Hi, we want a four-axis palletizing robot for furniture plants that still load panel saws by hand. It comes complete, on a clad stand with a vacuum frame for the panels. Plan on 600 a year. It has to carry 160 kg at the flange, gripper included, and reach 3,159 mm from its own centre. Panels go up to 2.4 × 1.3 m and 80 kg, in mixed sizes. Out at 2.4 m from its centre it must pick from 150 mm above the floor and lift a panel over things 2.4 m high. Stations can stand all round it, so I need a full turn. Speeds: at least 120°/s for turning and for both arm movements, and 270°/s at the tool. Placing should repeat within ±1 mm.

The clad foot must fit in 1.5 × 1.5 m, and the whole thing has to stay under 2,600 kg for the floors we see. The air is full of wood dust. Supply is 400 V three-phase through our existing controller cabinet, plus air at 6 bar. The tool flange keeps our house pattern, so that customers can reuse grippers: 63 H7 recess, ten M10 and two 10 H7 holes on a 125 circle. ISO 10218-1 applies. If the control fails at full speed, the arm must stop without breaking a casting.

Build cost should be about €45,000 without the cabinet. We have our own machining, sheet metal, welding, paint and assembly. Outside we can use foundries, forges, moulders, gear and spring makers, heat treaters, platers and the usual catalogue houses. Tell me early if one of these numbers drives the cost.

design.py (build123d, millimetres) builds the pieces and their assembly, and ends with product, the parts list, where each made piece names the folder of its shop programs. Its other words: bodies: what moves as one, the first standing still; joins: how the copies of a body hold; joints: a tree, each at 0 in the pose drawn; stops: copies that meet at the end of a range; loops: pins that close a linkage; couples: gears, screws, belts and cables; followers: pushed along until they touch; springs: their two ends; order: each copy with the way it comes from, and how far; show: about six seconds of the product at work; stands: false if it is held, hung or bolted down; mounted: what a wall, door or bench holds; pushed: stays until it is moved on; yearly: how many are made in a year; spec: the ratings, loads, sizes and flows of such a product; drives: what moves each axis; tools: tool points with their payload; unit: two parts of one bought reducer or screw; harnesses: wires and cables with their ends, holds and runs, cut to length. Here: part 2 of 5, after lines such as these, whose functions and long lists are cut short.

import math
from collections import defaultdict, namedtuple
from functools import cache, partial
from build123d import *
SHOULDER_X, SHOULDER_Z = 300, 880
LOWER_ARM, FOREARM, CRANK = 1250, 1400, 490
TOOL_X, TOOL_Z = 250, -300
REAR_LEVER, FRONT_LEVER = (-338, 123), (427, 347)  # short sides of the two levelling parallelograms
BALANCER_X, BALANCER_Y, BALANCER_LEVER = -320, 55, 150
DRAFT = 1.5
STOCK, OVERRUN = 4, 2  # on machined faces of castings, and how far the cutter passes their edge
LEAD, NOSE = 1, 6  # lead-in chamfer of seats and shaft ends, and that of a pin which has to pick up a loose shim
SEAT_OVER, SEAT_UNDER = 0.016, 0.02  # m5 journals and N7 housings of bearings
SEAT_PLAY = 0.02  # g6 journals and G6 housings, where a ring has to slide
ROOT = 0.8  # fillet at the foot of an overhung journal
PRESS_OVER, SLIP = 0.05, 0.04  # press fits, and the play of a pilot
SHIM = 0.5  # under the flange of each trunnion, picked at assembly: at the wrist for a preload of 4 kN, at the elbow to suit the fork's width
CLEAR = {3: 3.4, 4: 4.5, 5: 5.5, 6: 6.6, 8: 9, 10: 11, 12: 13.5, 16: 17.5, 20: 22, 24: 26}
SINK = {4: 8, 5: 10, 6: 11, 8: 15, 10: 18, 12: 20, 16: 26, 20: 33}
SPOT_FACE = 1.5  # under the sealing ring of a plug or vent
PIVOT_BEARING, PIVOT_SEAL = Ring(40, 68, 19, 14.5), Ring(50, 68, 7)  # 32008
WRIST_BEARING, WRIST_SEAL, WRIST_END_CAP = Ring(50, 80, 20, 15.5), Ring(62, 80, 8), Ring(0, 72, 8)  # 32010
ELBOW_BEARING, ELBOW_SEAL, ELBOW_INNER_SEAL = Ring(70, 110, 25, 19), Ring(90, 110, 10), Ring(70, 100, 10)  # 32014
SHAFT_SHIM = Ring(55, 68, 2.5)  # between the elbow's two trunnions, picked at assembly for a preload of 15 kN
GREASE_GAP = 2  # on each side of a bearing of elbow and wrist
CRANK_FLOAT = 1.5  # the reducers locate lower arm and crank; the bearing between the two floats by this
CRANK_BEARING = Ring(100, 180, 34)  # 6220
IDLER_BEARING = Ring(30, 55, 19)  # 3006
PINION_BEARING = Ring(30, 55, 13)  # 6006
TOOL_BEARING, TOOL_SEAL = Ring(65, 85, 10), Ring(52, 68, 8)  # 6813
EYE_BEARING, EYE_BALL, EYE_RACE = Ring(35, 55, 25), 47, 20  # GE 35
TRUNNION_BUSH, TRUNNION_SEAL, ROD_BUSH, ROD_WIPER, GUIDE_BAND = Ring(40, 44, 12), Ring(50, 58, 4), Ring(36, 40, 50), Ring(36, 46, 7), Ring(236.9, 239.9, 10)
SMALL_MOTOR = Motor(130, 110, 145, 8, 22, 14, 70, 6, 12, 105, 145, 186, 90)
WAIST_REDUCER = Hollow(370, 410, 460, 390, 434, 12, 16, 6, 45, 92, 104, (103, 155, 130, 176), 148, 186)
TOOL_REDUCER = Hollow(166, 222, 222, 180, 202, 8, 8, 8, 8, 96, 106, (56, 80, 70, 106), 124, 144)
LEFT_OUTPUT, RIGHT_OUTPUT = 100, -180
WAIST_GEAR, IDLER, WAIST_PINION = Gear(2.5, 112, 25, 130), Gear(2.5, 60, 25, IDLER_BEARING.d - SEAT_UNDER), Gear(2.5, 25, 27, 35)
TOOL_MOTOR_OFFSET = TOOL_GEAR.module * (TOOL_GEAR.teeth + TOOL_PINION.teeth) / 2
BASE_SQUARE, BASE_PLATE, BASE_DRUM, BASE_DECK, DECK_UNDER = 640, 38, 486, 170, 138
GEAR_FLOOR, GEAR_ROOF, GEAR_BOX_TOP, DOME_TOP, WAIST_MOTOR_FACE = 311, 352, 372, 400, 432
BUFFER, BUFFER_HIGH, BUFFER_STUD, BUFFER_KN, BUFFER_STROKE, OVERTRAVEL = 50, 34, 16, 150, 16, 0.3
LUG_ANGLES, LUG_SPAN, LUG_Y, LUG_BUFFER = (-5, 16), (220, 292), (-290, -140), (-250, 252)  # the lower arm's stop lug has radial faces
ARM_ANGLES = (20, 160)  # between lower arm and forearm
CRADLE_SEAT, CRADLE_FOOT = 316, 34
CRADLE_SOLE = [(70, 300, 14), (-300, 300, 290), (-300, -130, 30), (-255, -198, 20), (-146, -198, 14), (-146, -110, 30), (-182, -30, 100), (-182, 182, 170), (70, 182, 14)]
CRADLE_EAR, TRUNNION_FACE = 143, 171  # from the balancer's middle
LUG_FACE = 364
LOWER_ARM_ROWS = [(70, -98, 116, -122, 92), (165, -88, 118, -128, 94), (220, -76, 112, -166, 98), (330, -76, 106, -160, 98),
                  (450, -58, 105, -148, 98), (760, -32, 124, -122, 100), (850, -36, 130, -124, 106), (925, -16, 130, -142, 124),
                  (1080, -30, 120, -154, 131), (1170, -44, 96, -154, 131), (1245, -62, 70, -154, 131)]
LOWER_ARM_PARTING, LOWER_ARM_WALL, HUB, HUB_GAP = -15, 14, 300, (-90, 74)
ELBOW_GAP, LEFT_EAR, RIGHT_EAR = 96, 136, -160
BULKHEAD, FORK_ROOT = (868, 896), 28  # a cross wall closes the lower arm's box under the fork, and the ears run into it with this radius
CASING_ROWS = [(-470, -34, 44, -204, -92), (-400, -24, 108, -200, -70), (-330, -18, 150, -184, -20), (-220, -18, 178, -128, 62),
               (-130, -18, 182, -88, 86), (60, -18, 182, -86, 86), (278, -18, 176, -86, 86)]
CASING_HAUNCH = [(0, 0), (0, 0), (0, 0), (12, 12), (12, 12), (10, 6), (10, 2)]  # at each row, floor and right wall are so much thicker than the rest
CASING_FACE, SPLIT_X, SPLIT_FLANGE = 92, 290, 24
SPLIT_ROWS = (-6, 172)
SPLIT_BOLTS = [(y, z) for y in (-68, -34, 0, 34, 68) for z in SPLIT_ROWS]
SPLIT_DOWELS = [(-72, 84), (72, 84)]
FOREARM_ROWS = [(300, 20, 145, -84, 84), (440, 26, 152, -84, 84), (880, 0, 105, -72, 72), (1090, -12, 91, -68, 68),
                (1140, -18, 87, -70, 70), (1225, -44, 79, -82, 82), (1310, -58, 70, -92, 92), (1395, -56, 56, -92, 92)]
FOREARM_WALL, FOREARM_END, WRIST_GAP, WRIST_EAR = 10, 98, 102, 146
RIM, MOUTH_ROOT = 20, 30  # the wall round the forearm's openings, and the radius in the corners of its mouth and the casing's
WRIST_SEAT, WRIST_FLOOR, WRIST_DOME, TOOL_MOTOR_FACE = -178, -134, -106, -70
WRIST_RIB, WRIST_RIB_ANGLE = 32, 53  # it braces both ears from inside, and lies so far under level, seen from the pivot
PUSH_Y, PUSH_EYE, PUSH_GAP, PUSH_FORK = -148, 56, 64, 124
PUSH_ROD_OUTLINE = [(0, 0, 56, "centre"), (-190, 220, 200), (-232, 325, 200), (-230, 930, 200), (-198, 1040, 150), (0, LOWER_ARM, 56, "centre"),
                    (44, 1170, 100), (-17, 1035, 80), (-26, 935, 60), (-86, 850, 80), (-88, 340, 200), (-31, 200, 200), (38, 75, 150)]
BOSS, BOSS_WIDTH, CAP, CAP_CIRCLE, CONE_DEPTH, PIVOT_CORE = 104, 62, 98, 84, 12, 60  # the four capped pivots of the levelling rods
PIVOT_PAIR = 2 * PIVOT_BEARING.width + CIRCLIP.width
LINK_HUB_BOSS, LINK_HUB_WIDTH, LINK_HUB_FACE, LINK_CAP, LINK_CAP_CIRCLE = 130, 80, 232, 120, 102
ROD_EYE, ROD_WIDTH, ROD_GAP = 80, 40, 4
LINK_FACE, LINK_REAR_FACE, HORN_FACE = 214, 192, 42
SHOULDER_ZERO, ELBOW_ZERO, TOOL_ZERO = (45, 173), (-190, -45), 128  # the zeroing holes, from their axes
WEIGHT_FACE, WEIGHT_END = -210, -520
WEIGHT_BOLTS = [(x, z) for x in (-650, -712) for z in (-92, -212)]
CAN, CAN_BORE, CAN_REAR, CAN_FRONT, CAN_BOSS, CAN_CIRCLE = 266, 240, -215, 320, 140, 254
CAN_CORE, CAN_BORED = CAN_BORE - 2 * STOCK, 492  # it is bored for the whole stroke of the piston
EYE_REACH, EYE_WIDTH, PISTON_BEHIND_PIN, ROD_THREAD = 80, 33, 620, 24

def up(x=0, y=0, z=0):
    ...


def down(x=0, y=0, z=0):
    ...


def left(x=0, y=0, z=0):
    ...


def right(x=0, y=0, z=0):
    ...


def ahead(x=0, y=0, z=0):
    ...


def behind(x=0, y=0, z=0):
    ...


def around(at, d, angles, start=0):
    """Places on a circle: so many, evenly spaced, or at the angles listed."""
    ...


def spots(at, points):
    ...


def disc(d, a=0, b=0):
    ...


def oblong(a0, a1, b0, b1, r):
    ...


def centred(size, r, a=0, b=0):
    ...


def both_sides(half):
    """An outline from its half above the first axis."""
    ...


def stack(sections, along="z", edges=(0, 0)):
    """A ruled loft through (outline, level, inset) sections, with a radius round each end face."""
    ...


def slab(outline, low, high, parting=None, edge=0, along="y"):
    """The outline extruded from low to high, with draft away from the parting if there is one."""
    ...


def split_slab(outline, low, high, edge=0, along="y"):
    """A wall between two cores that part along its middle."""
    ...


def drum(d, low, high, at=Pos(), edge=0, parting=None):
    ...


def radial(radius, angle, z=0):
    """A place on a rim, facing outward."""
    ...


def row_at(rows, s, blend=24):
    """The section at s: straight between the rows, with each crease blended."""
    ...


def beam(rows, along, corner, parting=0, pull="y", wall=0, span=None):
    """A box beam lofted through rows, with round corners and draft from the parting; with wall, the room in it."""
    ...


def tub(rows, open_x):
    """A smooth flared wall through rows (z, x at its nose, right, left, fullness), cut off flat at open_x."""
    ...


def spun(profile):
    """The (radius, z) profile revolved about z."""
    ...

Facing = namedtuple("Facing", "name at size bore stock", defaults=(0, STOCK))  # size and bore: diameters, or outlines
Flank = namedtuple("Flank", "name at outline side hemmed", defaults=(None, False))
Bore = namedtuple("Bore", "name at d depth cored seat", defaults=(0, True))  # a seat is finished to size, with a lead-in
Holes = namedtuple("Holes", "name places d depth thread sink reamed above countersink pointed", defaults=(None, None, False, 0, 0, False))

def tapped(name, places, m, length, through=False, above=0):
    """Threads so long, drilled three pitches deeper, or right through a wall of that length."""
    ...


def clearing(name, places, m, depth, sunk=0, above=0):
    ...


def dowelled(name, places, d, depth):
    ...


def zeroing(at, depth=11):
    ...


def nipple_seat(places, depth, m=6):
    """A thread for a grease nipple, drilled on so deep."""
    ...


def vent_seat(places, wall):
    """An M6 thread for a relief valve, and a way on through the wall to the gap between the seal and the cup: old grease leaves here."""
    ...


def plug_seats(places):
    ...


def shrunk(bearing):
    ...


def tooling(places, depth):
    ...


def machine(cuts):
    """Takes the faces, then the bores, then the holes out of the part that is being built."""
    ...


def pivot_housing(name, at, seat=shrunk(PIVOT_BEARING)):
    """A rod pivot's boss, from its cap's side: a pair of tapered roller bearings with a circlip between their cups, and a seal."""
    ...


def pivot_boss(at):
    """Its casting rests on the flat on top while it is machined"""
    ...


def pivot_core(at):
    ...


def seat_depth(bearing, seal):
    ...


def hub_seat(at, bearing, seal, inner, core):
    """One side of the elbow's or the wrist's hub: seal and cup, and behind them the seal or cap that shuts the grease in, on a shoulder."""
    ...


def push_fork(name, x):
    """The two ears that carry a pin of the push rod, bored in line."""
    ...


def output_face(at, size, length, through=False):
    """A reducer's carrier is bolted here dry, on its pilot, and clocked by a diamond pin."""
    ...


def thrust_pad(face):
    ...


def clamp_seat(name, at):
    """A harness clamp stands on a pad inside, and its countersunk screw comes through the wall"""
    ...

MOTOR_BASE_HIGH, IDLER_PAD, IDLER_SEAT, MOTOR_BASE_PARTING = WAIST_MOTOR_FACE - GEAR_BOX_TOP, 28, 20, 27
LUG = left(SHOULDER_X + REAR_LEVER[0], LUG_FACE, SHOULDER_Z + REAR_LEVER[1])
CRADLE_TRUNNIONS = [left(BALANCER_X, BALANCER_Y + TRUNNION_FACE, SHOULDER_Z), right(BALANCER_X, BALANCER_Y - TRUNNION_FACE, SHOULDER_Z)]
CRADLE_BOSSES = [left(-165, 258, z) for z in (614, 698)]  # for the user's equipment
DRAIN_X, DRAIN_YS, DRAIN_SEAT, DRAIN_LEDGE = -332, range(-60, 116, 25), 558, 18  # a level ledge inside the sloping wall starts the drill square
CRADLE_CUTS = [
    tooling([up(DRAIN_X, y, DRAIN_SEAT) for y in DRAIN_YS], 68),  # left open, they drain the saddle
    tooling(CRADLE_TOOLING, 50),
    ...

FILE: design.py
@cache
def cradle_skin():
    inner, outer = BALANCER_Y - CRADLE_EAR, BALANCER_Y - TRUNNION_FACE
    lug_x, lug_z = LUG.position.X, LUG.position.Z
    with BuildPart() as skin:
        wall = tub([(335, 294, -294, 294, 2), (450, 294, -294, 294, 2), (585, 385, -236, 230, 4), (725, 418, -228, 220, 5)], -84)
        room = tub([(325, 270, -270, 270, 2), (460, 270, -270, 270, 2), (598, 360, -212, 205, 4), (745, 394, -206, 196, 5)], -100)
        ledge = [(DRAIN_X, y, DRAIN_LEDGE / 2, "centre") for y in (DRAIN_YS[0], DRAIN_YS[-1])]
        under, over = (stack([(ledge, DRAIN_SEAT, 0), (ledge, DRAIN_SEAT + rise, -2)]) for rise in (-50, 50))
        add(wall.moved(Rot(0, 0, 180)).cut(room.moved(Rot(0, 0, 180)).cut(under)).cut(over))
        add(slab(oblong(-600, 200, 300, 800, 1), -400, inner - 14), mode=Mode.SUBTRACT)
        add(slab(disc(340, BALANCER_Y, SHOULDER_Z - 30), -600, -280, along="x"), mode=Mode.SUBTRACT)  # saddle under the can
        add(slab(oblong(-400, -45, 356, 428, 14), 50, 400, edge=(12, 0)), mode=Mode.SUBTRACT)
        add(slab(CRADLE_SOLE, CRADLE_SEAT - STOCK, CRADLE_SEAT + CRADLE_FOOT, CRADLE_SEAT - STOCK, (0, 3), "z"))
        add(slab(oblong(-245, -165, CRADLE_SEAT + 4, 384, 8), -199, -184))  # rest pad
        add(split_slab([(87, 572, 20), (87, 860, 60), (20, 922, 40), (-150, 922, 200), (BALANCER_X, SHOULDER_Z, 76, "centre"), (-396, 572, 50)], BALANCER_Y + CRADLE_EAR, 244, edge=8))
        add(split_slab([(225, 340, 9), (297, 340, 9), (297, 590, 40), (225, 680, 9)], -12, 88, edge=6, along="x"))  # pillar
        add(split_slab([(215, 680, 10), (LUG_FACE - 6, 830, 60), (LUG_FACE - 6, 915, 12), (215, 915, 12)], -128, 12, edge=8, along="x"))  # corbel under the lug
        add(split_slab([(lug_x, lug_z - 4, BOSS / 2 - 2, "centre"), (-140, 830, 12), (22, 830, 12)], LUG_FACE - BOSS_WIDTH + 3, LUG_FACE - 2, edge=6))
        add([pivot_boss(LUG), thrust_pad(ahead)])
        add(split_slab([(BALANCER_X, SHOULDER_Z, 70, "centre"), (-396, 690, 20), (-292, 430, 60), (-292, 340, 9), (-168, 340, 7), (-250, 470, 200)], outer + 2, inner, edge=5))
        add([drum(40, -20, 0, at, (0, 3), -20) for at in CRADLE_BOSSES])
        add(slab([(-108, 848, 10), (2, 848, 10), (-4, 920, 10), (-86, 920, 10)], LUG_FACE - 12, LUG_FACE, LUG_FACE, (4, 0)), mode=Mode.SUBTRACT)
        add(slab(oblong(42, 68, 380, 570, 10), 292, 300, 300, (3, 0)), mode=Mode.SUBTRACT)  # flute in the pillar
        add(drum(108, -10, STOCK, CRADLE_TRUNNIONS[1], parting=-10))
        add(slab([(-254, 700, 10), (-472, 700, 12), (-472, 625, 30), (-285, 420, 30), (-254, 420, 10)], -126, inner - 2, edge=4))  # gusset
        add(slab([(-296, 680, 12), (-416, 680, 12), (-416, 625, 16), (-296, 495, 12)], -140, outer + 12, edge=(0, 4)), mode=Mode.SUBTRACT)
    return skin.part


def cradle_rooms():
    return [pivot_core(LUG), slab([(190, 715, 10), (326, 840, 20), (326, 885, 10), (190, 885, 10)], -102, -14, edge=8, along="x"),
            slab(oblong(6, 70, 480, 690, 16), 180, 222, edge=(0, 6)), slab(oblong(12, 64, 375, 600, 16), 200, 262, edge=(0, 6))]


def make_cradle():
    with BuildPart() as cradle:
        add(cradle_skin())
        add(cradle_rooms(), mode=Mode.SUBTRACT)
        machine(CRADLE_CUTS)
    return cradle.part


def on_back(z):
    """A place on the lower arm's back, on the raised frame of a cover."""
    (x0, *_), (x, _, y0, y1), (x1, *_) = (row_at(LOWER_ARM_ROWS, z + step) for step in (-60, 0, 60))
    return up(round(x) - 6, round((y0 + y1) / 2), z) * Rot(0, round(math.degrees(math.atan2(x1 - x0, 120))), 0) * behind()


ARM_COVER, ARM_COVER_FACE = (160, 210), on_back(600)
ARM_COVER_SCREWS = [(a, b) for a in (-68, 68) for b in (-93, 0, 93)]
ARM_CLAMPS = [ahead(-48, -30, 270), ahead(-6, 0, 842)]
ELBOW_LEFT, ELBOW_RIGHT = left(0, LEFT_EAR, LOWER_ARM), right(0, RIGHT_EAR, LOWER_ARM)
ELBOW_CIRCLE, CRANK_BEARING_FACE, CRANK_BEARING_BOSS, CRANK_BEARING_CORE = 118, -130, 210, 166
CLEVIS_EAR = (8, 2 * BALANCER_Y - HUB_GAP[1])
CLEVIS_FACE, CLEVIS_CIRCLE, CLEVIS_SCREWS = right(-BALANCER_LEVER, CLEVIS_EAR[0]), 58, (135, 225)
ARM_TOOLING = [face(50, round(row_at(LOWER_ARM_ROWS, z)[side]), z) for z in (480, 610, 740) for face, side in ((left, 3), (right, 2))]
LUG_END, ARM_SIDE_HOLES = right(24, LUG_Y[0], 258), [left(x, LOWER_ARM_ROWS[3][4], 380) for x in (-25, 35)]
ARM_STOPS = [up(z=z) * Rot(0, 90 - angle, 0) * touch * up(z=-BUFFER_HIGH)  # the crank meets the first as the arms close, the casing's tail the second as they open
             for z, angle, touch in ((0, ARM_ANGLES[0] - OVERTRAVEL, down(-268, -155, -25.6)), (LOWER_ARM, ARM_ANGLES[1] + OVERTRAVEL, up(-255, -112, -18)))]
LOWER_ARM_CUTS = [
    tooling(ARM_TOOLING, 22),
    *output_face(left(y=LEFT_OUTPUT), [(0, 0, HUB / 2 - 4, "centre"), (-BALANCER_LEVER, 0, 44, "centre")], LEFT_OUTPUT - HUB_GAP[1], True),
    zeroing(left(SHOULDER_ZERO[0], LEFT_OUTPUT - 1, SHOULDER_ZERO[1])),
    tapped("stop pad screws", ARM_STOPS, 10, BUFFER_STUD + 4),
    tapped("switch cam screw", [LUG_END], 12, 26),
    tapped("equipment holes", ARM_SIDE_HOLES, 8, LOWER_ARM_WALL, True),
    Bore("clevis pin seat", left(-BALANCER_LEVER, LEFT_OUTPUT), EYE_BEARING.bore, LEFT_OUTPUT - CLEVIS_EAR[0] + 1),
    tapped("clevis pin screws", around(CLEVIS_FACE, CLEVIS_CIRCLE, CLEVIS_SCREWS), 6, 14),
    Facing("crank bearing face", right(y=CRANK_BEARING_FACE), CRANK_BEARING_BOSS + 6, CRANK_BEARING_CORE - 12),
    Bore("crank bearing seat", right(y=CRANK_BEARING_FACE), CRANK_BEARING.d + SEAT_PLAY, CRANK_BEARING.width + CRANK_FLOAT, CRANK_BEARING_CORE),
    *(cut for at, depth in ((ELBOW_LEFT, LEFT_EAR - ELBOW_GAP), (ELBOW_RIGHT, -RIGHT_EAR - ELBOW_GAP)) for cut in (
        Facing("elbow ear face", at, 168), Bore("elbow trunnion seat", at, ELBOW_SEAL.bore, depth + 1),
        tapped("elbow trunnion screws", around(at, ELBOW_CIRCLE, 6), 8, 20))),
    tapped("cover screws", spots(ARM_COVER_FACE, ARM_COVER_SCREWS), 6, 11),
    clamp_seat("lower clamp screw", ARM_CLAMPS[0]), clamp_seat("upper clamp screw", ARM_CLAMPS[1])]


@cache
def lower_arm_skin():
    with BuildPart() as skin:
        add(beam(LOWER_ARM_ROWS, "z", 16, LOWER_ARM_PARTING))
        add(slab([(0, 0, HUB / 2, "centre"), (100, 250, 14), (-62, 250, 14)], CRANK_BEARING_FACE + 1, LEFT_OUTPUT - 1, LOWER_ARM_PARTING, (8, 0)))
        add(slab([(0, 0, HUB / 2 - 4, "centre"), (-50, 262, 14), (-BALANCER_LEVER, 0, 46, "centre")], CLEVIS_EAR[0], LEFT_OUTPUT - 1, LOWER_ARM_PARTING))
        add(slab([(0, 0, HUB / 2 - 6, "centre"), (-BALANCER_LEVER, 0, 40, "centre")], LEFT_OUTPUT - 10, LEFT_OUTPUT + STOCK, LOWER_ARM_PARTING))
        add(slab(disc(CRANK_BEARING_BOSS), CRANK_BEARING_FACE - STOCK, CRANK_BEARING_FACE + 10, LOWER_ARM_PARTING))
        add(slab(disc(166, 0, LOWER_ARM), RIGHT_EAR - STOCK, LEFT_EAR + STOCK, LOWER_ARM_PARTING))
        add(slab([(z * math.tan(math.radians(angle)), z, 9) for angle, span in zip(LUG_ANGLES, (LUG_SPAN, LUG_SPAN[::-1])) for z in span], *LUG_Y, LOWER_ARM_PARTING, (3, 0)))  # stop lug
        add([stack([(disc(BUFFER + 10, 0, lean), -depth, 0), (disc(BUFFER + 6), 0, 0)], edges=(0, 2)).moved(at) for at, lean, depth in zip(ARM_STOPS, (-22, 0), (60, 40))])
        add(slab(oblong(-82, 82, -107, 107, 14), -14, 0, along="z").moved(ARM_COVER_FACE))
    return skin.part


def lower_arm_rooms():
    tube = beam(LOWER_ARM_ROWS, "z", 8, LOWER_ARM_PARTING, wall=LOWER_ARM_WALL, span=(162, BULKHEAD[0])).cut(*(drum(36, -24, 0, at) for at in ARM_CLAMPS))
    tube = tube.cut(slab([(-180, 150, 0), (-108, 150, 0), (-108, 310, 40), (-180, 430, 0)], -120, 140, along="x"))  # the wall is thick behind the stop lug
    clevis = slab([(-230, -75, 5), (-140, -75, 5), (-20, 40, 120), (160, 76, 5), (160, 190, 5), (-230, 190, 5)], *CLEVIS_EAR)  # web that carries the inner ear
    hub = slab([(-215, 135, 10), (88, 135, 20), (134, 0, 150), (104, -66, 8), (165, -84, 8), (165, -165, 10), (-215, -165, 10)], *HUB_GAP, edge=6)
    return [tube, hub.cut(clevis),
            slab(oblong(-80, 16, -160, 62, 22), 60, 160, along="x"),  # slot in the hub's skirt
            slab(oblong(-64, 80, -84, 2, 14), 120, 180, along="z"),  # throat for the harness
            slab(disc(CRANK_BEARING_CORE), CRANK_BEARING_FACE - 30, HUB_GAP[0] + 5),
            slab(oblong(6, 100, -60, 60, 30), BULKHEAD[0] - 6, 1100, along="z"),  # the harness's way through the bulkhead
            slab([(170, BULKHEAD[1], 30), (60, BULKHEAD[1], 30), (12, 1060, 10), (-120, 1060, 30), (-120, 1370, 30), (170, 1370, 30)], -ELBOW_GAP, ELBOW_GAP, edge=FORK_ROOT),
            slab(oblong(-55, 55, -80, 80, 16), -40, 20, along="z").moved(ARM_COVER_FACE)]


def make_lower_arm():
    with BuildPart() as arm:
        add(lower_arm_skin())
        for room in lower_arm_rooms():
            add(room, mode=Mode.SUBTRACT)
        machine(LOWER_ARM_CUTS)
    return arm.part


CRANK_PARTING, STUB_FACE = -192, CRANK_BEARING_FACE - 4
WEIGHT_PAD = oblong(-738, -624, -240, -64, 20)
CRANK_LANDING = -209
CRANK_CUTS = [
    tooling([right(x, -206, z) for x, z in ((-475, -190), (-475, -120), (-385, -140), (-325, -140))], 76),
    *output_face(right(y=RIGHT_OUTPUT), 282, 27),
    zeroing(right(ELBOW_ZERO[0], CRANK_LANDING, ELBOW_ZERO[1])),
    Facing("counterweight pad", right(y=WEIGHT_FACE), WEIGHT_PAD),
    dowelled("counterweight dowels", spots(right(y=WEIGHT_FACE), (WEIGHT_DOWELS := [(-681, -84), (-681, -220)])), 10, 11),
    Facing("stub face", left(y=STUB_FACE), 136),
    Bore("stub seat", left(y=STUB_FACE), 80, 26),
    clearing("counterweight bolts", [left(x, -180, z) for x, z in WEIGHT_BOLTS], 16, 34, sunk=4),
    *push_fork("push rod fork", -CRANK)]


@cache
def crank_skin():
    ear, neck = (-CRANK, 0, 56, "centre"), [(-190, -190, 120), (0, 0, 138, "centre"), (-148, -18, 14)]
    with BuildPart() as skin:
        add(slab([*neck, (-310, -16, 80), ear, (-552, -58, 14), (-744, -58, 24), (-744, -246, 24), (-445, -256, 16), (-440, -198, 16)], -206, -180, CRANK_PARTING, 4))
        add(slab([(-190, -182, 120), (0, 0, 131, "centre"), (-143, -25, 14), (-424, -25, 14), (-432, -189, 16)], -190, -136, CRANK_PARTING, (0, 6)))
        add(slab(disc(126), -150, STUB_FACE + STOCK, CRANK_PARTING))
        add(slab(oblong(-420, -296, -96, -28, 14), -150, -96, CRANK_PARTING))  # bridge to the inner ear
        add(slab(oblong(-214, -150, -58, -15, 6), CRANK_LANDING, -162, CRANK_PARTING))  # landings for two buffers
        add(slab(oblong(-310, -232, -60, -25.6, 6), -160, -131, CRANK_PARTING))
        add(slab([ear, (-430, -100, 20), (-290, -100, 16), (-290, -20, 16)], PUSH_Y + PUSH_GAP / 2, PUSH_Y + PUSH_FORK / 2 - 2, CRANK_PARTING, (0, 4)))
        add(slab(disc(100, -CRANK), -100, PUSH_Y + PUSH_FORK / 2 + STOCK, CRANK_PARTING))
        add(slab(disc(102, -CRANK), PUSH_Y - PUSH_FORK / 2 - STOCK, -200, CRANK_PARTING))
        add(slab(WEIGHT_PAD, WEIGHT_FACE - STOCK, -200, CRANK_PARTING))
        add(stack([(oblong(-595, -500, -241, -84, 5), -200, 0), (oblong(-593, -548, -239, -88, 5), -284, 0), (oblong(-586, -555, -234, -92, 5), -410, 0)], "y", (0, 2)))  # ledge
        add(slab([(0, 0, 146, "centre"), (-80, -200, 10), (60, -200, 10)], -230, RIGHT_OUTPUT - STOCK, -230, (0, 3)), mode=Mode.SUBTRACT)
        add(slab(oblong(-420, -300, -176, -102, 14), -220, -160, -220, (0, 5)), mode=Mode.SUBTRACT)
        add(slab([(-424, -80, 12), (-412, 10, 12), (-296, -38, 12), (-296, -80, 12)], -220, -194, -220, (0, 5)), mode=Mode.SUBTRACT)
    return skin.part


def make_crank():
    with BuildPart() as crank:
        add(crank_skin())
        machine(CRANK_CUTS)
    return crank.part


CORE_HOLE = (50, -706, 20)
WEIGHT_TOOLING = [face(-706, y, z) for face, y in ((right, WEIGHT_END), (left, WEIGHT_FACE - 3)) for z in (-42, 82)]
COUNTERWEIGHT_CUTS = [
    tooling(WEIGHT_TOOLING, 56),
    Facing("pad", left(y=WEIGHT_FACE), [(x, -z, r) for x, z, r in WEIGHT_PAD]),
    tapped("lifting threads", [up(-680, -275, 268), up(-680, -385, 265)], 16, 28, above=3),
    tapped("bolts", [left(x, WEIGHT_FACE, z) for x, z in WEIGHT_BOLTS], 16, 34),
    dowelled("dowels", [left(x, WEIGHT_FACE, z) for x, z in WEIGHT_DOWELS], 10, 11)]


@cache
def counterweight_skin():
    root = [(-622, 268, 34), (-738, 274, 50), (-812, 185, 120), (-838, -20, 400), (-820, -222, 40), (-656, -294, 34), (-595, -232, 30), (-595, -40, 300)]
    end = [(-640, 236, 34), (-728, 240, 46), (-782, 172, 100), (-800, -20, 400), (-776, -168, 40), (-660, -216, 34), (-612, -184, 30), (-612, -40, 300)]
    with BuildPart() as skin:
        add(stack([(root, WEIGHT_FACE - 3, 0), (root, -420, 5.5), (end, WEIGHT_END, 0)], "y", (0, 22)))
        add(slab(WEIGHT_PAD, WEIGHT_FACE - 6, WEIGHT_FACE + STOCK, WEIGHT_FACE - 6))
    return skin.part


def counterweight_rooms():
    """A solid block would not feed: the core prints out through the pad and the far end"""
    room = slab([(-660, 212, 14), (-722, 212, 20), (-754, 160, 60), (-778, -20, 200), (-764, -178, 16), (-646, -212, 14), (-646, -40, 200)], -468, -262, edge=10)
    return [room.fuse(slab(disc(64, -681, -152), -280, -180), slab(disc(*CORE_HOLE), -545, -450))]


def make_counterweight():
    with BuildPart() as weight:
        add(counterweight_skin())
        add(counterweight_rooms(), mode=Mode.SUBTRACT)
        machine(COUNTERWEIGHT_CUTS)
    return weight.part


PUSH_SEAT = PIVOT_SEAL.width + PIVOT_BEARING.width
PUSH_TOOLING = [left(-160, 20, z) for z in (380, 820)]
PUSH_HUB = 114  # grease goes in behind one seal, through both bearings, and out behind the other
PUSH_NIPPLES, PUSH_VENTS = ([down(0, y, -PUSH_HUB / 2), up(0, y, LOWER_ARM + PUSH_HUB / 2)] for y in (18.5, -18.5))
PUSH_ROD_CUTS = [
    tooling(PUSH_TOOLING, 44),
    nipple_seat(PUSH_NIPPLES, 26),
    *vent_seat(PUSH_VENTS, (PUSH_HUB - PIVOT_BEARING.d) / 2),
    *(cut for z in (0, LOWER_ARM) for at in (left(0, PUSH_EYE / 2, z), right(0, -PUSH_EYE / 2, z))
      for cut in (Facing("eye face", at, PUSH_HUB + 6, 54), Bore("bearing seat", at, PIVOT_BEARING.d - SEAT_UNDER, PUSH_SEAT, 58)))]


@cache
def push_rod_skin():
    with BuildPart() as skin:
        add(slab(PUSH_ROD_OUTLINE, -20, 20, 0, 6))
        for z in (0, LOWER_ARM):
            add(slab(disc(PUSH_HUB, 0, z), -PUSH_EYE / 2 - STOCK, PUSH_EYE / 2 + STOCK, 0))
        for hole in (disc(60), disc(60, 0, LOWER_ARM), disc(54, -90, 968)):
            add(stack([(hole, -40, -1), (hole, 0, 0), (hole, 40, -1)], "y"), mode=Mode.SUBTRACT)
    return skin.part


def make_push_rod():
    with BuildPart() as rod:
        add(push_rod_skin())
        machine(PUSH_ROD_CUTS)
    return rod.part


def on_top(rows, x, y):
    """A place on the back of the elbow casing or the forearm, for the user's equipment; a screw blanks each hole."""
    z0, z, z1 = (row_at(rows, x + step)[1] for step in (-10, 0, 10))
    return up(x, y, round(z + 0.15, 1)) * Rot(0, round(math.degrees(math.atan2(z0 - z1, 20)), 1), 0)


CASING_BLANKS = [on_top(CASING_ROWS, x, y) for x in (-30, 100, 200) for y in (-45, 45)]
FOREARM_BLANKS = [on_top(FOREARM_ROWS, x, 0) * Rot(-side * (DRAFT + 0.3), 0, 0) * up(y=side * 36) for x in (510, 700) for side in (-1, 1)]
SPLIT_OUTLINE = oblong(-92, 92, -20, 186, 10)
CASING_COVER, CASING_COVER_FACE = (130, 120), right(175, -86, 85)
CASING_COVER_SCREWS = [(a, b) for a in (-55, 55) for b in (-50, 50)]
ELBOW_CORE, WRIST_CORE, ELBOW_MOUTH, WRIST_MOUTH = 90, 60, 38, 52
HUB_ROOT = 40  # between the ears of the fork, the casing's hub runs into its floor with this radius
ELBOW_VENTS, WRIST_VENTS = [down(0, side * (CASING_FACE - 14.5), -77) for side in (1, -1)], [ahead(FOREARM + 64, side * (FOREARM_END - 12)) for side in (1, -1)]
CASING_TOOLING = [face(x, y, 125) for x in (-20, 30) for face, y in ((left, 82), (right, -82.5))]
CASING_CUTS = [
    tooling(CASING_TOOLING, 30),
    *(cut for at in (left(y=CASING_FACE), right(y=-CASING_FACE))
      for cut in (Facing("hub face", at, 160, ELBOW_CORE - 6, STOCK + 2), *hub_seat(at, ELBOW_BEARING, ELBOW_SEAL, ELBOW_INNER_SEAL, ELBOW_CORE))),
    *push_fork("tail fork", -CRANK),
    *vent_seat(ELBOW_VENTS, 22),
    tapped("equipment holes", CASING_BLANKS, 8, 12, True),
    Flank("forearm face", ahead(SPLIT_X), oblong(-100, 100, -30, 196, 1)),
    tapped("forearm bolts", spots(ahead(SPLIT_X), SPLIT_BOLTS), 10, 26),
    dowelled("forearm dowels", spots(ahead(SPLIT_X), SPLIT_DOWELS), 10, 11),
    tapped("cover screws", spots(CASING_COVER_FACE, CASING_COVER_SCREWS), 5, 11)]


@cache
def casing_skin():
    half = CASING_FACE + STOCK
    with BuildPart() as skin:
        add(beam(CASING_ROWS, "x", 14, pull="z"))
        add(slab(SPLIT_OUTLINE, SPLIT_X - 40, SPLIT_X + STOCK, edge=(4, 0), along="x"))
        add(spun([(0, -half), (76, -half), (78.5, 0), (76, half), (0, half)]).moved(left() * Rot(0, 0, -90)))  # hub
        add(slab([(x, z, r) for z, x, r in both_sides([(2, 130, 8), (-15, 130, 8), (-19, 84, HUB_ROOT), (-60, 45, 14)])], -84, 84, edge=6))  # its root
        add(slab(oblong(110, 262, 22, 126, 14), 78, 89, 78, (0, 2)))  # raised panel
        add(split_slab(disc(114, -CRANK), PUSH_Y - PUSH_FORK / 2 - STOCK, PUSH_Y + PUSH_FORK / 2 + STOCK))
        add(slab(oblong(-67, 67, -62, 62, 14), -14, 0, along="z").moved(CASING_COVER_FACE))
    return skin.part


def casing_rooms():
    rows = [(x, z0 + floor, z1, y0 + wall, y1) for (x, z0, z1, y0, y1), (floor, wall) in zip(CASING_ROWS, CASING_HAUNCH)]
    hub = slab(disc(146), -100, 100)  # behind and over the shaft it runs from wall to wall, and takes the bearings' thrust
    throat = [(-120, -80, 20), (0, 0, 10), (20, 110, 20), (110, 110, 20), (110, -140, 20), (-120, -140, 20)]  # ahead of the shaft and under it, it is open for the harness
    fork = [(-570, -80, 8), (-280, -80, 8), (-424, 42, 40), (-440, 120, 8), (-570, 120, 8)]  # the push rod folds into it
    lining = stack([(fork, PUSH_Y + side * (PUSH_GAP / 2 + 14), -12) for side in (-1, 1)], "y")
    anvil = slab([(-290, -20, 8), (-220, -20, 8), (-232, 200, 8), (-278, 200, 8)], -170, -86)  # behind the place that meets the buffer
    return [beam(rows, "x", 5, 12, "z", 12, (-384, 244)).cut(hub, lining, anvil),
            slab(oblong(-58, 58, 30, 138, 12), 230, SPLIT_X + 24, along="x"),
            slab(both_sides([(40, ELBOW_MOUTH, 6), (236, ELBOW_MOUTH, MOUTH_ROOT)]), -100, 40, edge=(0, 5), along="z"),  # mouth for the harness
            slab(throat, -ELBOW_MOUTH, ELBOW_MOUTH, edge=16),
            slab(disc(ELBOW_CORE), -120, 120),
            slab(fork, PUSH_Y - PUSH_GAP / 2, PUSH_Y + PUSH_GAP / 2, edge=4),
            slab(oblong(-44, 44, -40, 40, 14), -30, 20, along="z").moved(CASING_COVER_FACE)]


def make_elbow_casing():
    with BuildPart() as casing:
        add(casing_skin())
        for room in casing_rooms():
            add(room, mode=Mode.SUBTRACT)
        machine(CASING_CUTS)
    return casing.part


FOREARM_CLAMPS = [down(365, 0, 121), down(1170, 0, 57)]
FOREARM_WINDOWS = [(430, 540), (940, 1050)]
WASHER_SEATS = [oblong(-84, 84, z - 13, z + 13, 4) for z in SPLIT_ROWS]
FOREARM_TOOLING = [face(x, round(row_at(FOREARM_ROWS, x)[side]), z) for x, z in ((420, 90), (1120, 40)) for face, side in ((left, 3), (right, 2))]

FOREARM_CUTS = [
    tooling(FOREARM_TOOLING, 18),
    *(cut for at in (left(FOREARM, FOREARM_END), right(FOREARM, -FOREARM_END))
      for cut in (Facing("hub face", at, 136, WRIST_CORE - 6), *hub_seat(at, WRIST_BEARING, WRIST_SEAL, WRIST_END_CAP, WRIST_CORE))),
    *vent_seat(WRIST_VENTS, 24),
    tapped("equipment holes", FOREARM_BLANKS, 8, FOREARM_WALL, True),
    Flank("casing face", behind(SPLIT_X), oblong(-100, 100, -30, 196, 1)),
    *(Flank("washer seat", ahead(SPLIT_X + SPLIT_FLANGE, 0, z), centred((180, 27), 1), hemmed=True) for z in SPLIT_ROWS),
    clearing("casing bolts", spots(behind(SPLIT_X), SPLIT_BOLTS), 10, SPLIT_FLANGE),
    dowelled("casing dowels", spots(behind(SPLIT_X), SPLIT_DOWELS), 10, 11),
    *(clamp_seat("clamp screw", at) for at in FOREARM_CLAMPS)]


@cache
def forearm_skin():
    with BuildPart() as skin:
        add(beam(FOREARM_ROWS, "x", 16))
        add(slab(SPLIT_OUTLINE, SPLIT_X - STOCK, SPLIT_X + SPLIT_FLANGE - 2, edge=(0, 3), along="x"))
        add([slab(seat, SPLIT_X, SPLIT_X + SPLIT_FLANGE + STOCK - 1, along="x") for seat in WASHER_SEATS])
        add(slab(disc(132, FOREARM), -FOREARM_END - STOCK, FOREARM_END + STOCK, 0))
    return skin.part


def window_rim(x0, x1):
    """The forearm's floor is thick round a window, and runs out to each side"""
    top = [(x, round(row_at(FOREARM_ROWS, x)[0]) + thick, 0) for x, thick in ((x0 - 80, 0), (x0 - 10, RIM), (x1 + 10, RIM), (x1 + 80, 0))]
    return slab([(x0, -40, 0), *top, (x1, -40, 0)], -90, 90)


def forearm_rooms():
    roots = [slab([(1195, 72 * s, 0), (1290, 50 * s, 40), (1340, 50 * s, 0), (1340, 95 * s, 0), (1195, 95 * s, 0)], -70, 100, along="z") for s in (1, -1)]  # of the fork's ears
    rims = [window_rim(*window) for window in FOREARM_WINDOWS]
    lips = [slab(outline, -90, 90) for outline in ([(1195, 78, 0), (1262, 50, 30), (1340, 44, 0), (1340, 90, 0)], oblong(1215, 1340, -70, -36, 0))]  # over and under the mouth
    return [beam(FOREARM_ROWS, "x", 8, wall=FOREARM_WALL, span=(322, 1322)).cut(*roots, *rims, *lips, *(drum(36, -24, 0, at) for at in FOREARM_CLAMPS)),
            slab(oblong(-58, 58, 30, 138, 12), SPLIT_X - 24, 335, along="x"),
            slab([(1331, -100, 32), (1500, -100, 32), (1500, 126, 32), (1262, 126, 32)], -WRIST_MOUTH, WRIST_MOUTH, edge=MOUTH_ROOT),  # mouth for the harness
            slab(disc(WRIST_CORE, FOREARM), -120, 120),
            *(slab(oblong(x0, x1, -34, 34, 30), -30, 50, along="z") for x0, x1 in FOREARM_WINDOWS)]


def make_forearm():
    with BuildPart() as forearm:
        add(forearm_skin())
        for room in forearm_rooms():
            add(room, mode=Mode.SUBTRACT)
        machine(FOREARM_CUTS)
    return forearm.part


LINK_PARTING = 200
LINK_HUB, LINK_FRONT, LINK_REAR = left(y=LINK_HUB_FACE), left(FRONT_LEVER[0], LINK_FACE, FRONT_LEVER[1]), right(REAR_LEVER[0], LINK_REAR_FACE, REAR_LEVER[1])
LINK_HUB_BACK, LINK_HUB_CORE = LINK_HUB * down(z=-LINK_HUB_WIDTH), 72
LINK_SEATS = (CONE_DEPTH + WRIST_BEARING.width, seat_depth(WRIST_BEARING, WRIST_SEAL))  # two 32010, back to back on a rib, take the rods' tilting moment
LINK_VENT = LINK_HUB_BACK * radial(LINK_HUB_BOSS / 2, 0, -12)
LINK_TOOLING = [left(x, 206, z) for x, z in ((-90, 120), (60, 130), (230, 240))]
LINK_CUTS = [tooling(LINK_TOOLING, 28),
             Facing("rear boss, seal face", LINK_REAR * down(z=-BOSS_WIDTH), BOSS + 6, PIVOT_CORE - 6),
             *(cut for at, depth in zip((LINK_HUB, LINK_HUB_BACK), LINK_SEATS) for cut in (
                 Facing("hub face", at, LINK_HUB_BOSS + 6, LINK_HUB_CORE - 6), Bore("hub bearing seat", at, shrunk(WRIST_BEARING), depth, LINK_HUB_CORE))),
             tapped("hub cap screws", around(LINK_HUB, LINK_CAP_CIRCLE, 4, 45), 6, 15),
             *vent_seat([LINK_VENT], (LINK_HUB_BOSS - WRIST_BEARING.d) / 2),
             *pivot_housing("front boss", LINK_FRONT), *pivot_housing("rear boss", LINK_REAR)]


@cache
def link_skin():
    front, rear = (*FRONT_LEVER, 44, "centre"), (*REAR_LEVER, 44, "centre")
    with BuildPart() as skin:
        add(slab([front, rear, (-232, 28, 40), (-108, 16, 50), (0, 0, 62, "centre")], 184, 206, LINK_PARTING, 4))
        add(slab([(386, 381, 10), (-305, 181, 10), (-291, 135, 10), (400, 335, 10)], 160, LINK_FACE - 1, LINK_PARTING, 7))  # rib
        add(slab([(30, -32, 12, "centre"), (FRONT_LEVER[0] + 12, FRONT_LEVER[1] - 30, 12, "centre")], 178, LINK_FACE - 2, LINK_PARTING, 4))  # bead along its lower edge
        add(stack([([(*REAR_LEVER, 38, "centre"), (-228, 35, 30), (-130, 26, 10), (-130, 220, 10)], 202, 0),
                   ([(*REAR_LEVER, 35, "centre"), (-258, 60, 30), (-222, 52, 10), (-222, 190, 10)], 246, 0)], "y"))  # jog
        add(slab(disc(BOSS + 14, *REAR_LEVER), 140, LINK_REAR_FACE - STOCK, 140), mode=Mode.SUBTRACT)
        add(slab(disc(LINK_HUB_BOSS), LINK_HUB_FACE - LINK_HUB_WIDTH - STOCK, LINK_HUB_FACE + STOCK, LINK_PARTING))
        add(slab(disc(BOSS, *FRONT_LEVER), LINK_FACE - BOSS_WIDTH, LINK_FACE + STOCK, LINK_PARTING, (3, 0)))
        add(slab(disc(BOSS, *REAR_LEVER), LINK_REAR_FACE - STOCK, LINK_REAR_FACE + BOSS_WIDTH + STOCK, LINK_PARTING))
    return skin.part


def link_rooms():
    return [drum(LINK_HUB_CORE, -LINK_HUB_WIDTH - 10, 10, LINK_HUB), pivot_core(LINK_FRONT), pivot_core(LINK_REAR)]


def make_elbow_link():
    with BuildPart() as link:
        add(link_skin())
        add(link_rooms(), mode=Mode.SUBTRACT)
        machine(LINK_CUTS)
    return link.part


ROD_FLATS = 76  # across the eyes, for the vises
# Sections of the shanks: the front rod's is set in toward the forearm, and the rear rod's stands clear of the shoulder motor to the end of the buffer's stroke.
FRONT_SHANK, REAR_SHANK = (-22, 30, -32, 4), (-10, 40, -8, 28)


def rod_cuts(length):
    return [cut for x in (0, length) for cut in (Facing("eye face", left(x, ROD_WIDTH / 2), ROD_EYE + 6), Facing("eye face", right(x, -ROD_WIDTH / 2), ROD_EYE + 6),
                                                 Bore("pin seat", left(x, ROD_WIDTH / 2), PIVOT_BEARING.bore, ROD_WIDTH + 1))]


@cache
def rod_skin(length, shank):
    neck = (-21, 21, -17, 17)
    with BuildPart() as skin:
        add(beam([(20, *neck), (100, *neck), (190, *shank), (length - 190, *shank), (length - 100, *neck), (length - 20, *neck)], "x", 8, pull="z"))
        for x in (0, length):
            add(slab(disc(ROD_EYE, x), -30, 30) & slab(oblong(x - 60, x + 60, -ROD_WIDTH / 2 - STOCK, ROD_WIDTH / 2 + STOCK, 5), -ROD_FLATS / 2, ROD_FLATS / 2, 0, along="z"))
    return skin.part


def make_rear_rod():
    with BuildPart() as rod:
        add(rod_skin(LOWER_ARM, REAR_SHANK))
        machine(rod_cuts(LOWER_ARM))
    return rod.part


def make_front_rod():
    with BuildPart() as rod:
        add(rod_skin(FOREARM, FRONT_SHANK))
        machine(rod_cuts(FOREARM))
    return rod.part


HORN = right(FRONT_LEVER[0], HORN_FACE, FRONT_LEVER[1])
WRIST_EARS, WRIST_CIRCLE = [left(y=WRIST_EAR), right(y=-WRIST_EAR)], 88
TOOL_MOTOR_SEAT, TOOL_SEAT = up(TOOL_X, -TOOL_MOTOR_OFFSET, TOOL_MOTOR_FACE), down(TOOL_X, 0, WRIST_SEAT)
WRIST_CLAMP, SERVICE_FOOT, SERVICE_SCREWS = up(122, 0, -128), up(TOOL_X, 70, WRIST_DOME), [(-7, 0), (56, 0)]
TOOL_GREASE = around(up(TOOL_X, 0, WRIST_DOME - SPOT_FACE), 140, (15, 145))
WRIST_TOOLING = [left(x, 143.5, z) for x, z in ((130, 50), (290, 50), (150, -45), (350, -45))]
WRIST_BOSS = ahead(400, -30, -30)
WRIST_CUTS = [
    tooling([up(x, y, WRIST_FLOOR) for x, y in ((150, -84), (352, -92), (135, -52), (358, -56))], 52),
    tooling(WRIST_TOOLING, 30),
    Facing("reducer face", TOOL_SEAT, 232, 160),
    Bore("reducer pilot", TOOL_SEAT, TOOL_REDUCER.pilot, 12, 170),
    tapped("reducer bolts", around(TOOL_SEAT, TOOL_REDUCER.circle, TOOL_REDUCER.count, 22.5), 8, 24),
    Bore("centre bearing seat", down(TOOL_X, 0, -131), TOOL_BEARING.d - SEAT_UNDER, 11, 60),
    Bore("centre bearing relief", down(TOOL_X, 0, -120), 78, 2, 60, False),
    Bore("tube seal seat", up(TOOL_X, 0, WRIST_DOME), TOOL_SEAL.d, 13, 60),
    Facing("motor face", TOOL_MOTOR_SEAT, oblong(-66, 66, -66, 66, 12)),
    Bore("motor pilot", TOOL_MOTOR_SEAT, SMALL_MOTOR.pilot, 6, 70),
    tapped("motor screws", around(TOOL_MOTOR_SEAT, SMALL_MOTOR.circle, 4, 45), 8, 20),
    *plug_seats(TOOL_GREASE),
    tapped("grease inlet and vent", TOOL_GREASE, 10, 25, True),
    zeroing(down(TOOL_X + TOOL_ZERO, 0, WRIST_SEAT + 2), 20),
    *pivot_housing("horn", HORN),
    tapped("equipment boss", [WRIST_BOSS], 8, 14),
    *(cut for at in WRIST_EARS for cut in (Facing("ear face", at, 124, stock=STOCK + 2), Bore("trunnion seat", at, WRIST_SEAL.bore, WRIST_EAR - WRIST_GAP + 1),
                                           tapped("trunnion screws", around(at, WRIST_CIRCLE, 6), 8, 20))),
    clearing("clamp screw", [WRIST_CLAMP * down(z=-48)], 8, 48, sunk=29, above=2),
    tapped("service plate screws", spots(SERVICE_FOOT, SERVICE_SCREWS), 6, 12)]


@cache
def wrist_skin():
    def wall(rear, nose, y0, y1, facet):
        return [(rear, y1, 8), (nose - facet, y1, 20), (nose, y1 - facet, 20), (nose, y0, 8), (nose - 18, y0, 8), (nose - 18, y1 - facet - 8, 8),
                (nose - facet - 8, y1 - 18, 8), (rear, y1 - 18, 8)]

    walls = [(wall(112, 392, -112, 144, 30), -174), (wall(92, 392, -112, 144, 30), -126), (wall(20, 394, -55, 144, 30), 5), (wall(75, 424, -46, 143, 44), 62),
             (wall(153, 452, -36, 136, 50), 125), (wall(322, 464, 22, 112, 30), 250), (wall(384, 470, 48, 101, 24), 328)]
    with BuildPart() as skin:
        add(stack([(outline, z, 0) for outline, z in walls]))
        add(slab([(108, 147, 12), (364, 147, 20), (395, 116, 20), (395, -122, 14), (108, -122, 12)], WRIST_SEAT + 2, WRIST_FLOOR, WRIST_FLOOR, 4, "z"))
        add(drum(226, -10, STOCK, TOOL_SEAT, parting=-10))
        add(drum(204, WRIST_FLOOR - 5, WRIST_DOME, up(TOOL_X), (0, 5), WRIST_SEAT))
        add(drum(24, -10, 0, WRIST_CLAMP, parting=-10))
        add(slab(oblong(-66, 66, -66, 66, 12), -105, STOCK, WRIST_FLOOR - TOOL_MOTOR_FACE - 6, (6, 0), "z").moved(TOOL_MOTOR_SEAT))
        add(split_slab([(0, 0, 66, "centre"), (-8, -92, 20), (66, -122, 40), (108, -172, 12), (190, -172, 10), (190, -130, 10), (84, -88, 60)], -WRIST_EAR + 2, -WRIST_GAP, edge=6))
        add(split_slab([(0, 0, 66, "centre"), (-8, -92, 20), (66, -122, 40), (108, -172, 12), (170, -172, 10), (120, -40, 40)], WRIST_GAP, WRIST_EAR - 1, edge=6))
        add(split_slab([(202, 118, 5), (202, -118, 5), (58, -118, 5), (198, 0, 40), (58, 118, 5)], -WRIST_RIB / 2, WRIST_RIB / 2, 4, "z").moved(Rot(0, WRIST_RIB_ANGLE, 0)))
        add([drum(116, -10, STOCK, at, parting=-10) for at in WRIST_EARS])
        add(slab(oblong(272, 326, 108, 160, 6), 124, 141, 124, (0, 2)))  # pad on the left wall
        add(slab(oblong(214, 262, -84, -46, 6), 132, 149, 132, (0, 2)))  # and the small one under it
        add(slab(oblong(28, 72, 142, 228, 12), 450, 470, 450, (0, 3), "x"))  # pad on the horn's front
        add(drum(28, -14, 0, WRIST_BOSS, (0, 2), -14))
        add(pivot_boss(HORN))
    return skin.part


def wrist_rooms():
    return [spun([(0, -200), (85, -200), (85, -131), (30, -131), (30, -90), (0, -90)]).moved(up(TOOL_X)), drum(70, -99, 20, TOOL_MOTOR_SEAT), pivot_core(HORN)]


def make_wrist_housing():
    with BuildPart() as wrist:
        add(wrist_skin())
        add(wrist_rooms(), mode=Mode.SUBTRACT)
        machine(WRIST_CUTS)
    return wrist.part


CAN_TRUNNIONS, CAN_SEAT, CAN_RIM = [left(y=CAN_BOSS), right(y=-CAN_BOSS)], 134, 274
CAN_COVER_SCREWS = around(down(z=CAN_REAR), 104, 3, 180)
CAN_CUTS = [
    tooling([face(0, y, z) for z in (-180, 200) for face, y in ((left, CAN / 2), (right, -CAN / 2))], 20),  # left open, they vent the can
    *(cut for at in CAN_TRUNNIONS for cut in (Facing("boss face", at, 78), Bore("seal seat", at, TRUNNION_SEAL.d, TRUNNION_SEAL.width),
                                             Bore("bush seat", at * up(z=-TRUNNION_SEAL.width), TRUNNION_BUSH.d, TRUNNION_BUSH.width))),
    tapped("head screws", around(up(z=CAN_FRONT), CAN_CIRCLE, 12, 15), 8, 20),
    tapped("cover screws", CAN_COVER_SCREWS, 6, 15, True)]
CAN_MOUTH = [Facing("head face", up(z=CAN_FRONT), 290), Bore("piston bore", up(z=CAN_FRONT), CAN_BORE, CAN_BORED, CAN_CORE)]


@cache
def can_skin():
    with BuildPart() as skin:
        add(spun([(0, CAN_REAR), (CAN_SEAT / 2, CAN_REAR), (CAN / 2, CAN_REAR + 2), (CAN / 2, CAN_FRONT - 10), (0, CAN_FRONT - 10)]))
        fillet(skin.edges().filter_by(GeomType.CIRCLE).sort_by(Axis.Z)[1], 24)
        add(spun([(0, CAN_FRONT - 56), (CAN / 2 - 2, CAN_FRONT - 56), (CAN_RIM / 2, CAN_FRONT - 32), (CAN_RIM / 2, CAN_FRONT + STOCK), (0, CAN_FRONT + STOCK)]))
        add(spun([(0, -12), (CAN / 2 - 2, -12), (138, -5), (138, 5), (CAN / 2 - 2, 12), (0, 12)]))
        add([spun([(0, -24), (44, -24), (36, STOCK - 1), (0, STOCK - 1)]).moved(at) for at in CAN_TRUNNIONS])
    return skin.part


def can_rooms():
    return [drum(CAN_CORE, CAN_REAR + 15, CAN_FRONT + 30, edge=(10, 0)), drum(70, CAN_REAR - 30, 0)]


def make_balancer_can():
    with BuildPart() as can:
        add(can_skin())
        add(can_rooms(), mode=Mode.SUBTRACT)
        machine(CAN_MOUTH + CAN_CUTS)
    return can.part


EYE_FACE, EYE_SEAT_DEPTH = left(y=EYE_WIDTH / 2), (EYE_WIDTH + EYE_RACE) / 2
ROD_EYE_CUTS = [Facing("gate stub", EYE_FACE, 70), Bore("bearing seat", EYE_FACE, EYE_BEARING.d - SEAT_UNDER, EYE_SEAT_DEPTH),
                Bore("shoulder", EYE_FACE * up(z=-EYE_SEAT_DEPTH), 49, EYE_WIDTH - EYE_SEAT_DEPTH + 1, seat=False),
                tapped("piston rod", [behind(-EYE_REACH)], ROD_THREAD, 36)._replace(depth=40)]


@cache
def rod_eye_skin():
    """The piston rod's eye, between the lower arm's ears"""
    return slab([(0, 0, 42, "centre"), (-EYE_REACH, 24, 4), (-EYE_REACH, -24, 4)], -EYE_WIDTH / 2, EYE_WIDTH / 2, 0, 2)


def make_rod_eye():
    with BuildPart() as eye:
        add(rod_eye_skin())
        machine(ROD_EYE_CUTS)
    return eye.part


def stepped(low, outside, inside=()):
    """Profile of a turned piece from low up: steps (diameter, up to z) outside and inside, with every outer corner chamfered."""
    def walk(steps):
        return [(d / 2, z) for (d, top), bottom in zip(steps, [low] + [s[1] for s in steps]) for z in (bottom, top)]

    loop, profile = walk(outside) + walk(list(inside) or [(0, outside[-1][1])])[::-1], []
    for a, b, c in zip(loop[-1:] + loop, loop, loop[1:] + loop[:1]):
        convex = (b[0] - a[0]) * (c[1] - b[1]) > (b[1] - a[1]) * (c[0] - b[0])
        lead = LEAD if min(math.dist(a, b), math.dist(b, c)) > 3 else LEAD / 2
        profile += [tuple(q + (p - q) * lead / math.dist(end, b) for p, q in zip(end, b)) for end in (a, c)] if convex and b[0] else [b]
    return profile


def undercut(profile):
    """A relief under the shoulder at z = 0, so that it seats on a bore with a sharp edge."""
    k, r = next((k, r) for k, (r, z) in enumerate(profile) if z == 0)
    return [*profile[:k], (r, -3), (r - 0.5, -1), (r - 0.5, 0), *profile[k + 1:]]


def nosed(profile):
    """With the long chamfer on its lower end."""
    (_, low), (r, _) = profile[:2]
    return [(r - NOSE, low), (r, low + NOSE), *profile[2:]]


def turned(profile, cuts=(), roots=()):
    """roots: the corners of the profile that are filleted."""
    with BuildPart() as part:
        with BuildSketch(Plane.XZ) as section:
            Polygon(*profile, align=None)
            for corner in roots:
                fillet(section.vertices().sort_by_distance(corner)[0], ROOT)
        revolve(axis=Axis.Z)
        machine(cuts)
    return part.part


def flange_holes(thick, circle, count, m, start=0):
    return clearing("flange screws", around(up(z=thick), circle, count, start), m, thick, sunk=m)


def end_thread(at, m=10):
    return tapped("end screw", [at], m, 2.5 * m)


def cap(d, bore):
    return stepped(-CAP_SPIGOT, [(bore - 0.2, 0), (d, CAP_THICK)], [(bore - 10, 5), (0, CAP_THICK)])


def cap_cuts(circle, depth=11):
    return [flange_holes(CAP_THICK, circle, 4, 6, 45), nipple_seat([up(z=CAP_THICK)], depth)]


CAP_THICK, CAP_SPIGOT, END_PLATE_THICK, TRUNNION_FLANGE, HEAD_THICK = 10, 10, 6, 13, 18
PIVOT_CAP, PIVOT_CAP_CUTS = cap(CAP, PIVOT_BEARING.d), cap_cuts(CAP_CIRCLE)
HUB_CAP, HUB_CAP_CUTS = cap(LINK_CAP, WRIST_BEARING.d), cap_cuts(LINK_CAP_CIRCLE)
END_PLATE = stepped(0, [(50, END_PLATE_THICK)], [(CLEAR[10], END_PLATE_THICK)])
HUB_END_THICK, HUB_END_CIRCLE = 8, 32
HUB_END_PLATE = stepped(0, [(60, HUB_END_THICK)])
HUB_END_PLATE_CUTS = [clearing("screws", around(up(z=HUB_END_THICK), HUB_END_CIRCLE, 3), 8, HUB_END_THICK)]
HUB_SPACER_LENGTH = LINK_HUB_WIDTH - sum(LINK_SEATS)  # faced to suit rib and bearings, for the preload
HUB_SPACER = stepped(0, [(60, HUB_SPACER_LENGTH)], [(WRIST_BEARING.bore + 0.1, HUB_SPACER_LENGTH)])
SLEEVE_LENGTH = BOSS_WIDTH - CONE_DEPTH - PIVOT_PAIR + ROD_GAP
ROD_PIN_LENGTH = ROD_WIDTH + SLEEVE_LENGTH + PIVOT_PAIR - 0.5
ROD_PIN, ROD_PIN_CUTS = stepped(-ROD_PIN_LENGTH, [(PIVOT_BEARING.bore + SEAT_OVER, 0), (62, 6)]), [end_thread(down(z=-ROD_PIN_LENGTH))]
SEAL_SLEEVE = stepped(0, [(PIVOT_SEAL.bore, SLEEVE_LENGTH)], [(PIVOT_BEARING.bore + 0.1, SLEEVE_LENGTH)])
PUSH_SHOULDER, PUSH_PIN_LENGTH = (PUSH_FORK - PUSH_EYE) / 2 + PIVOT_SEAL.width, 103
PUSH_PIN = nosed(stepped(-PUSH_PIN_LENGTH, [(PIVOT_BEARING.bore - SEAT_PLAY, -PUSH_SHOULDER), (PIVOT_SEAL.bore - SLIP, 0), (CAP, CAP_THICK), (58, CAP_THICK + 4)]))
PUSH_PIN_CUTS = [end_thread(down(z=-PUSH_PIN_LENGTH)), flange_holes(CAP_THICK, CAP_CIRCLE, 4, 6, 45)]
PUSH_SLEEVE = stepped(-PUSH_SHOULDER, [(PIVOT_SEAL.bore - SLIP, 0)], [(PIVOT_BEARING.bore + SLIP, PUSH_PIN_LENGTH + 1.5 - PUSH_FORK), (CLEAR[10], -12), (SINK[10], 0)])


def cone_seat(ear, hub, seal):
    """The shoulder of a trunnion that bears on its cone; ear and hub are the faces' distances from the arm's middle."""
    return hub - seal.width - GREASE_GAP - ear - SHIM


def trunnion_cuts(low, circle, nipple, depth, way_top, m=6):
    """Grease goes from the nipple down the middle to the far side of the bearing, and back out through the rollers."""
    return [flange_holes(TRUNNION_FLANGE, circle, 6, 8), tapped("jacking threads", around(up(z=TRUNNION_FLANGE), circle, 2, 90), 8, TRUNNION_FLANGE, True),
            Holes("grease way", [down(z=low)], 14, way_top - low, pointed=True), nipple_seat([nipple], depth, m)]


LINK_SHOULDER = LINK_HUB_FACE - LINK_HUB_WIDTH + WRIST_SEAL.width + GREASE_GAP - LEFT_EAR - SHIM
LINK_JOURNAL, LINK_JOURNAL_END = WRIST_BEARING.bore + SEAT_OVER, LINK_SHOULDER + 2 * WRIST_BEARING.width + HUB_SPACER_LENGTH - 0.5
NIPPLES = {"Elbow trunnion": up(z=20), "Link trunnion": radial(70, 195, TRUNNION_FLANGE / 2), "Wrist trunnion": up(z=TRUNNION_FLANGE)}
# The elbow trunnion runs through both cones into a socket in the link trunnion. The screws of the link's end plate draw the two on to a shim, so that the fork can't spread
RIGHT_CONE, LEFT_CONE = (cone_seat(ear, CASING_FACE, ELBOW_SEAL) for ear in (-RIGHT_EAR, LEFT_EAR))
ELBOW_JOURNAL, SOCKET_FLOOR, SHIM_SPIGOT, TIE_SCREW, SHAFT_NIPPLE = ELBOW_BEARING.bore - SEAT_PLAY, -8, 1.5, 120, 14
ELBOW_SPAN = LEFT_EAR - RIGHT_EAR + 2 * SHIM  # between the two flanges
SHIM_SEAT = SHAFT_SHIM.width - SOCKET_FLOOR - ELBOW_SPAN
SHAFT_END = SHIM_SEAT - SHIM_SPIGOT
RIGHT_FEED, LEFT_FEED = RIGHT_CONE - ELBOW_BEARING.width - GREASE_GAP / 2, ELBOW_BEARING.width + GREASE_GAP / 2 - LEFT_CONE - ELBOW_SPAN
ELBOW_TRUNNION = stepped(SHAFT_END, [(SHAFT_SHIM.bore - 0.2, SHIM_SEAT), (ELBOW_JOURNAL, RIGHT_CONE), (ELBOW_SEAL.bore - SLIP, 0), (150, TRUNNION_FLANGE), (84, 20)])
ELBOW_TRUNNION_CUTS = [*trunnion_cuts(SHAFT_END, ELBOW_CIRCLE, NIPPLES["Elbow trunnion"], 24 - RIGHT_FEED, LEFT_FEED + 4, SHAFT_NIPPLE),
                       tapped("tie screws", around(down(z=SHAFT_END), HUB_END_CIRCLE, 3), 8, 24),
                       Holes("grease outlets", [radial(ELBOW_JOURNAL / 2, 90, z) for z in (RIGHT_FEED, LEFT_FEED)], 3, ELBOW_BEARING.bore / 2)]
LINK_TRUNNION = stepped(LEFT_CONE, [(ELBOW_SEAL.bore - SLIP, 0), (140, TRUNNION_FLANGE), (WRIST_SEAL.bore, LINK_SHOULDER), (LINK_JOURNAL, LINK_JOURNAL_END)],
                        [(ELBOW_BEARING.bore, SOCKET_FLOOR), (0, LINK_JOURNAL_END)])
LINK_TRUNNION_CUTS = [clearing("tie screws", around(up(z=LINK_JOURNAL_END), HUB_END_CIRCLE, 3), 8, LINK_JOURNAL_END - SOCKET_FLOOR),
                      *trunnion_cuts(SOCKET_FLOOR, ELBOW_CIRCLE, NIPPLES["Link trunnion"], 65, 10)]
WRIST_CONE = cone_seat(WRIST_EAR, FOREARM_END, WRIST_SEAL)  # each trunnion of the wrist slides into its cone, and the shim under its flange sets the preload
WRIST_TRUNNION = stepped(WRIST_CONE - WRIST_BEARING.width, [(WRIST_BEARING.bore - SEAT_PLAY, WRIST_CONE), (WRIST_SEAL.bore - SLIP, 0), (110, TRUNNION_FLANGE)])
WRIST_TRUNNION_CUTS = trunnion_cuts(WRIST_CONE - WRIST_BEARING.width, WRIST_CIRCLE, NIPPLES["Wrist trunnion"], 17, -4)
BUSH_SHOULDER = TRUNNION_FACE - CAN_BOSS + TRUNNION_SEAL.width - 0.3  # the seal runs on the thick part, just above the shoulder
BALANCER_TRUNNION = stepped(-BUSH_SHOULDER - TRUNNION_BUSH.width + 1, [(TRUNNION_BUSH.bore - 0.06, -BUSH_SHOULDER), (50 - SLIP, 0), (CAP, CAP_THICK)])
BALANCER_TRUNNION_CUTS = [flange_holes(CAP_THICK, CAP_CIRCLE, 4, 6, 45), Bore("nipple recess", up(z=CAP_THICK), 26, CAP_THICK, seat=False),  # the push rod passes over it
                          nipple_seat([up()], 48)]
CLEVIS_PIN_LENGTH = 86
CLEVIS_PIN = undercut(stepped(-CLEVIS_PIN_LENGTH, [(EYE_BEARING.bore - SLIP, 0), (74, 6)]))
CLEVIS_PIN_CUTS = [clearing("flange screws", around(up(z=6), CLEVIS_CIRCLE, CLEVIS_SCREWS), 6, 6)]
CRANK_STUB = stepped(-25, [(80 + 0.07, 0), (112, 4), (CRANK_BEARING.bore + SEAT_OVER, 4 + CRANK_BEARING.width)], [(50, 4 + CRANK_BEARING.width)])
IDLER_PIN_LENGTH = GEAR_BOX_TOP + IDLER_SEAT - BASE_DECK - WAIST_REDUCER.gear_at
IDLER_PIN = stepped(-22, [(IDLER_BEARING.bore - SEAT_PLAY, -5), (37, 0), (IDLER_BEARING.bore + SEAT_OVER, IDLER_PIN_LENGTH)])
IDLER_PIN_CUTS = [end_thread(up(z=IDLER_PIN_LENGTH))]
PINION_STUB = stepped(-END_PLATE_THICK - PINION_BEARING.width, [(PINION_BEARING.bore + SEAT_OVER, -END_PLATE_THICK), (37, -4), (50, 0), (WAIST_PINION.bore + SEAT_OVER, 32)],
                      [(SINK[10], -END_PLATE_THICK), (CLEAR[10], 32)])
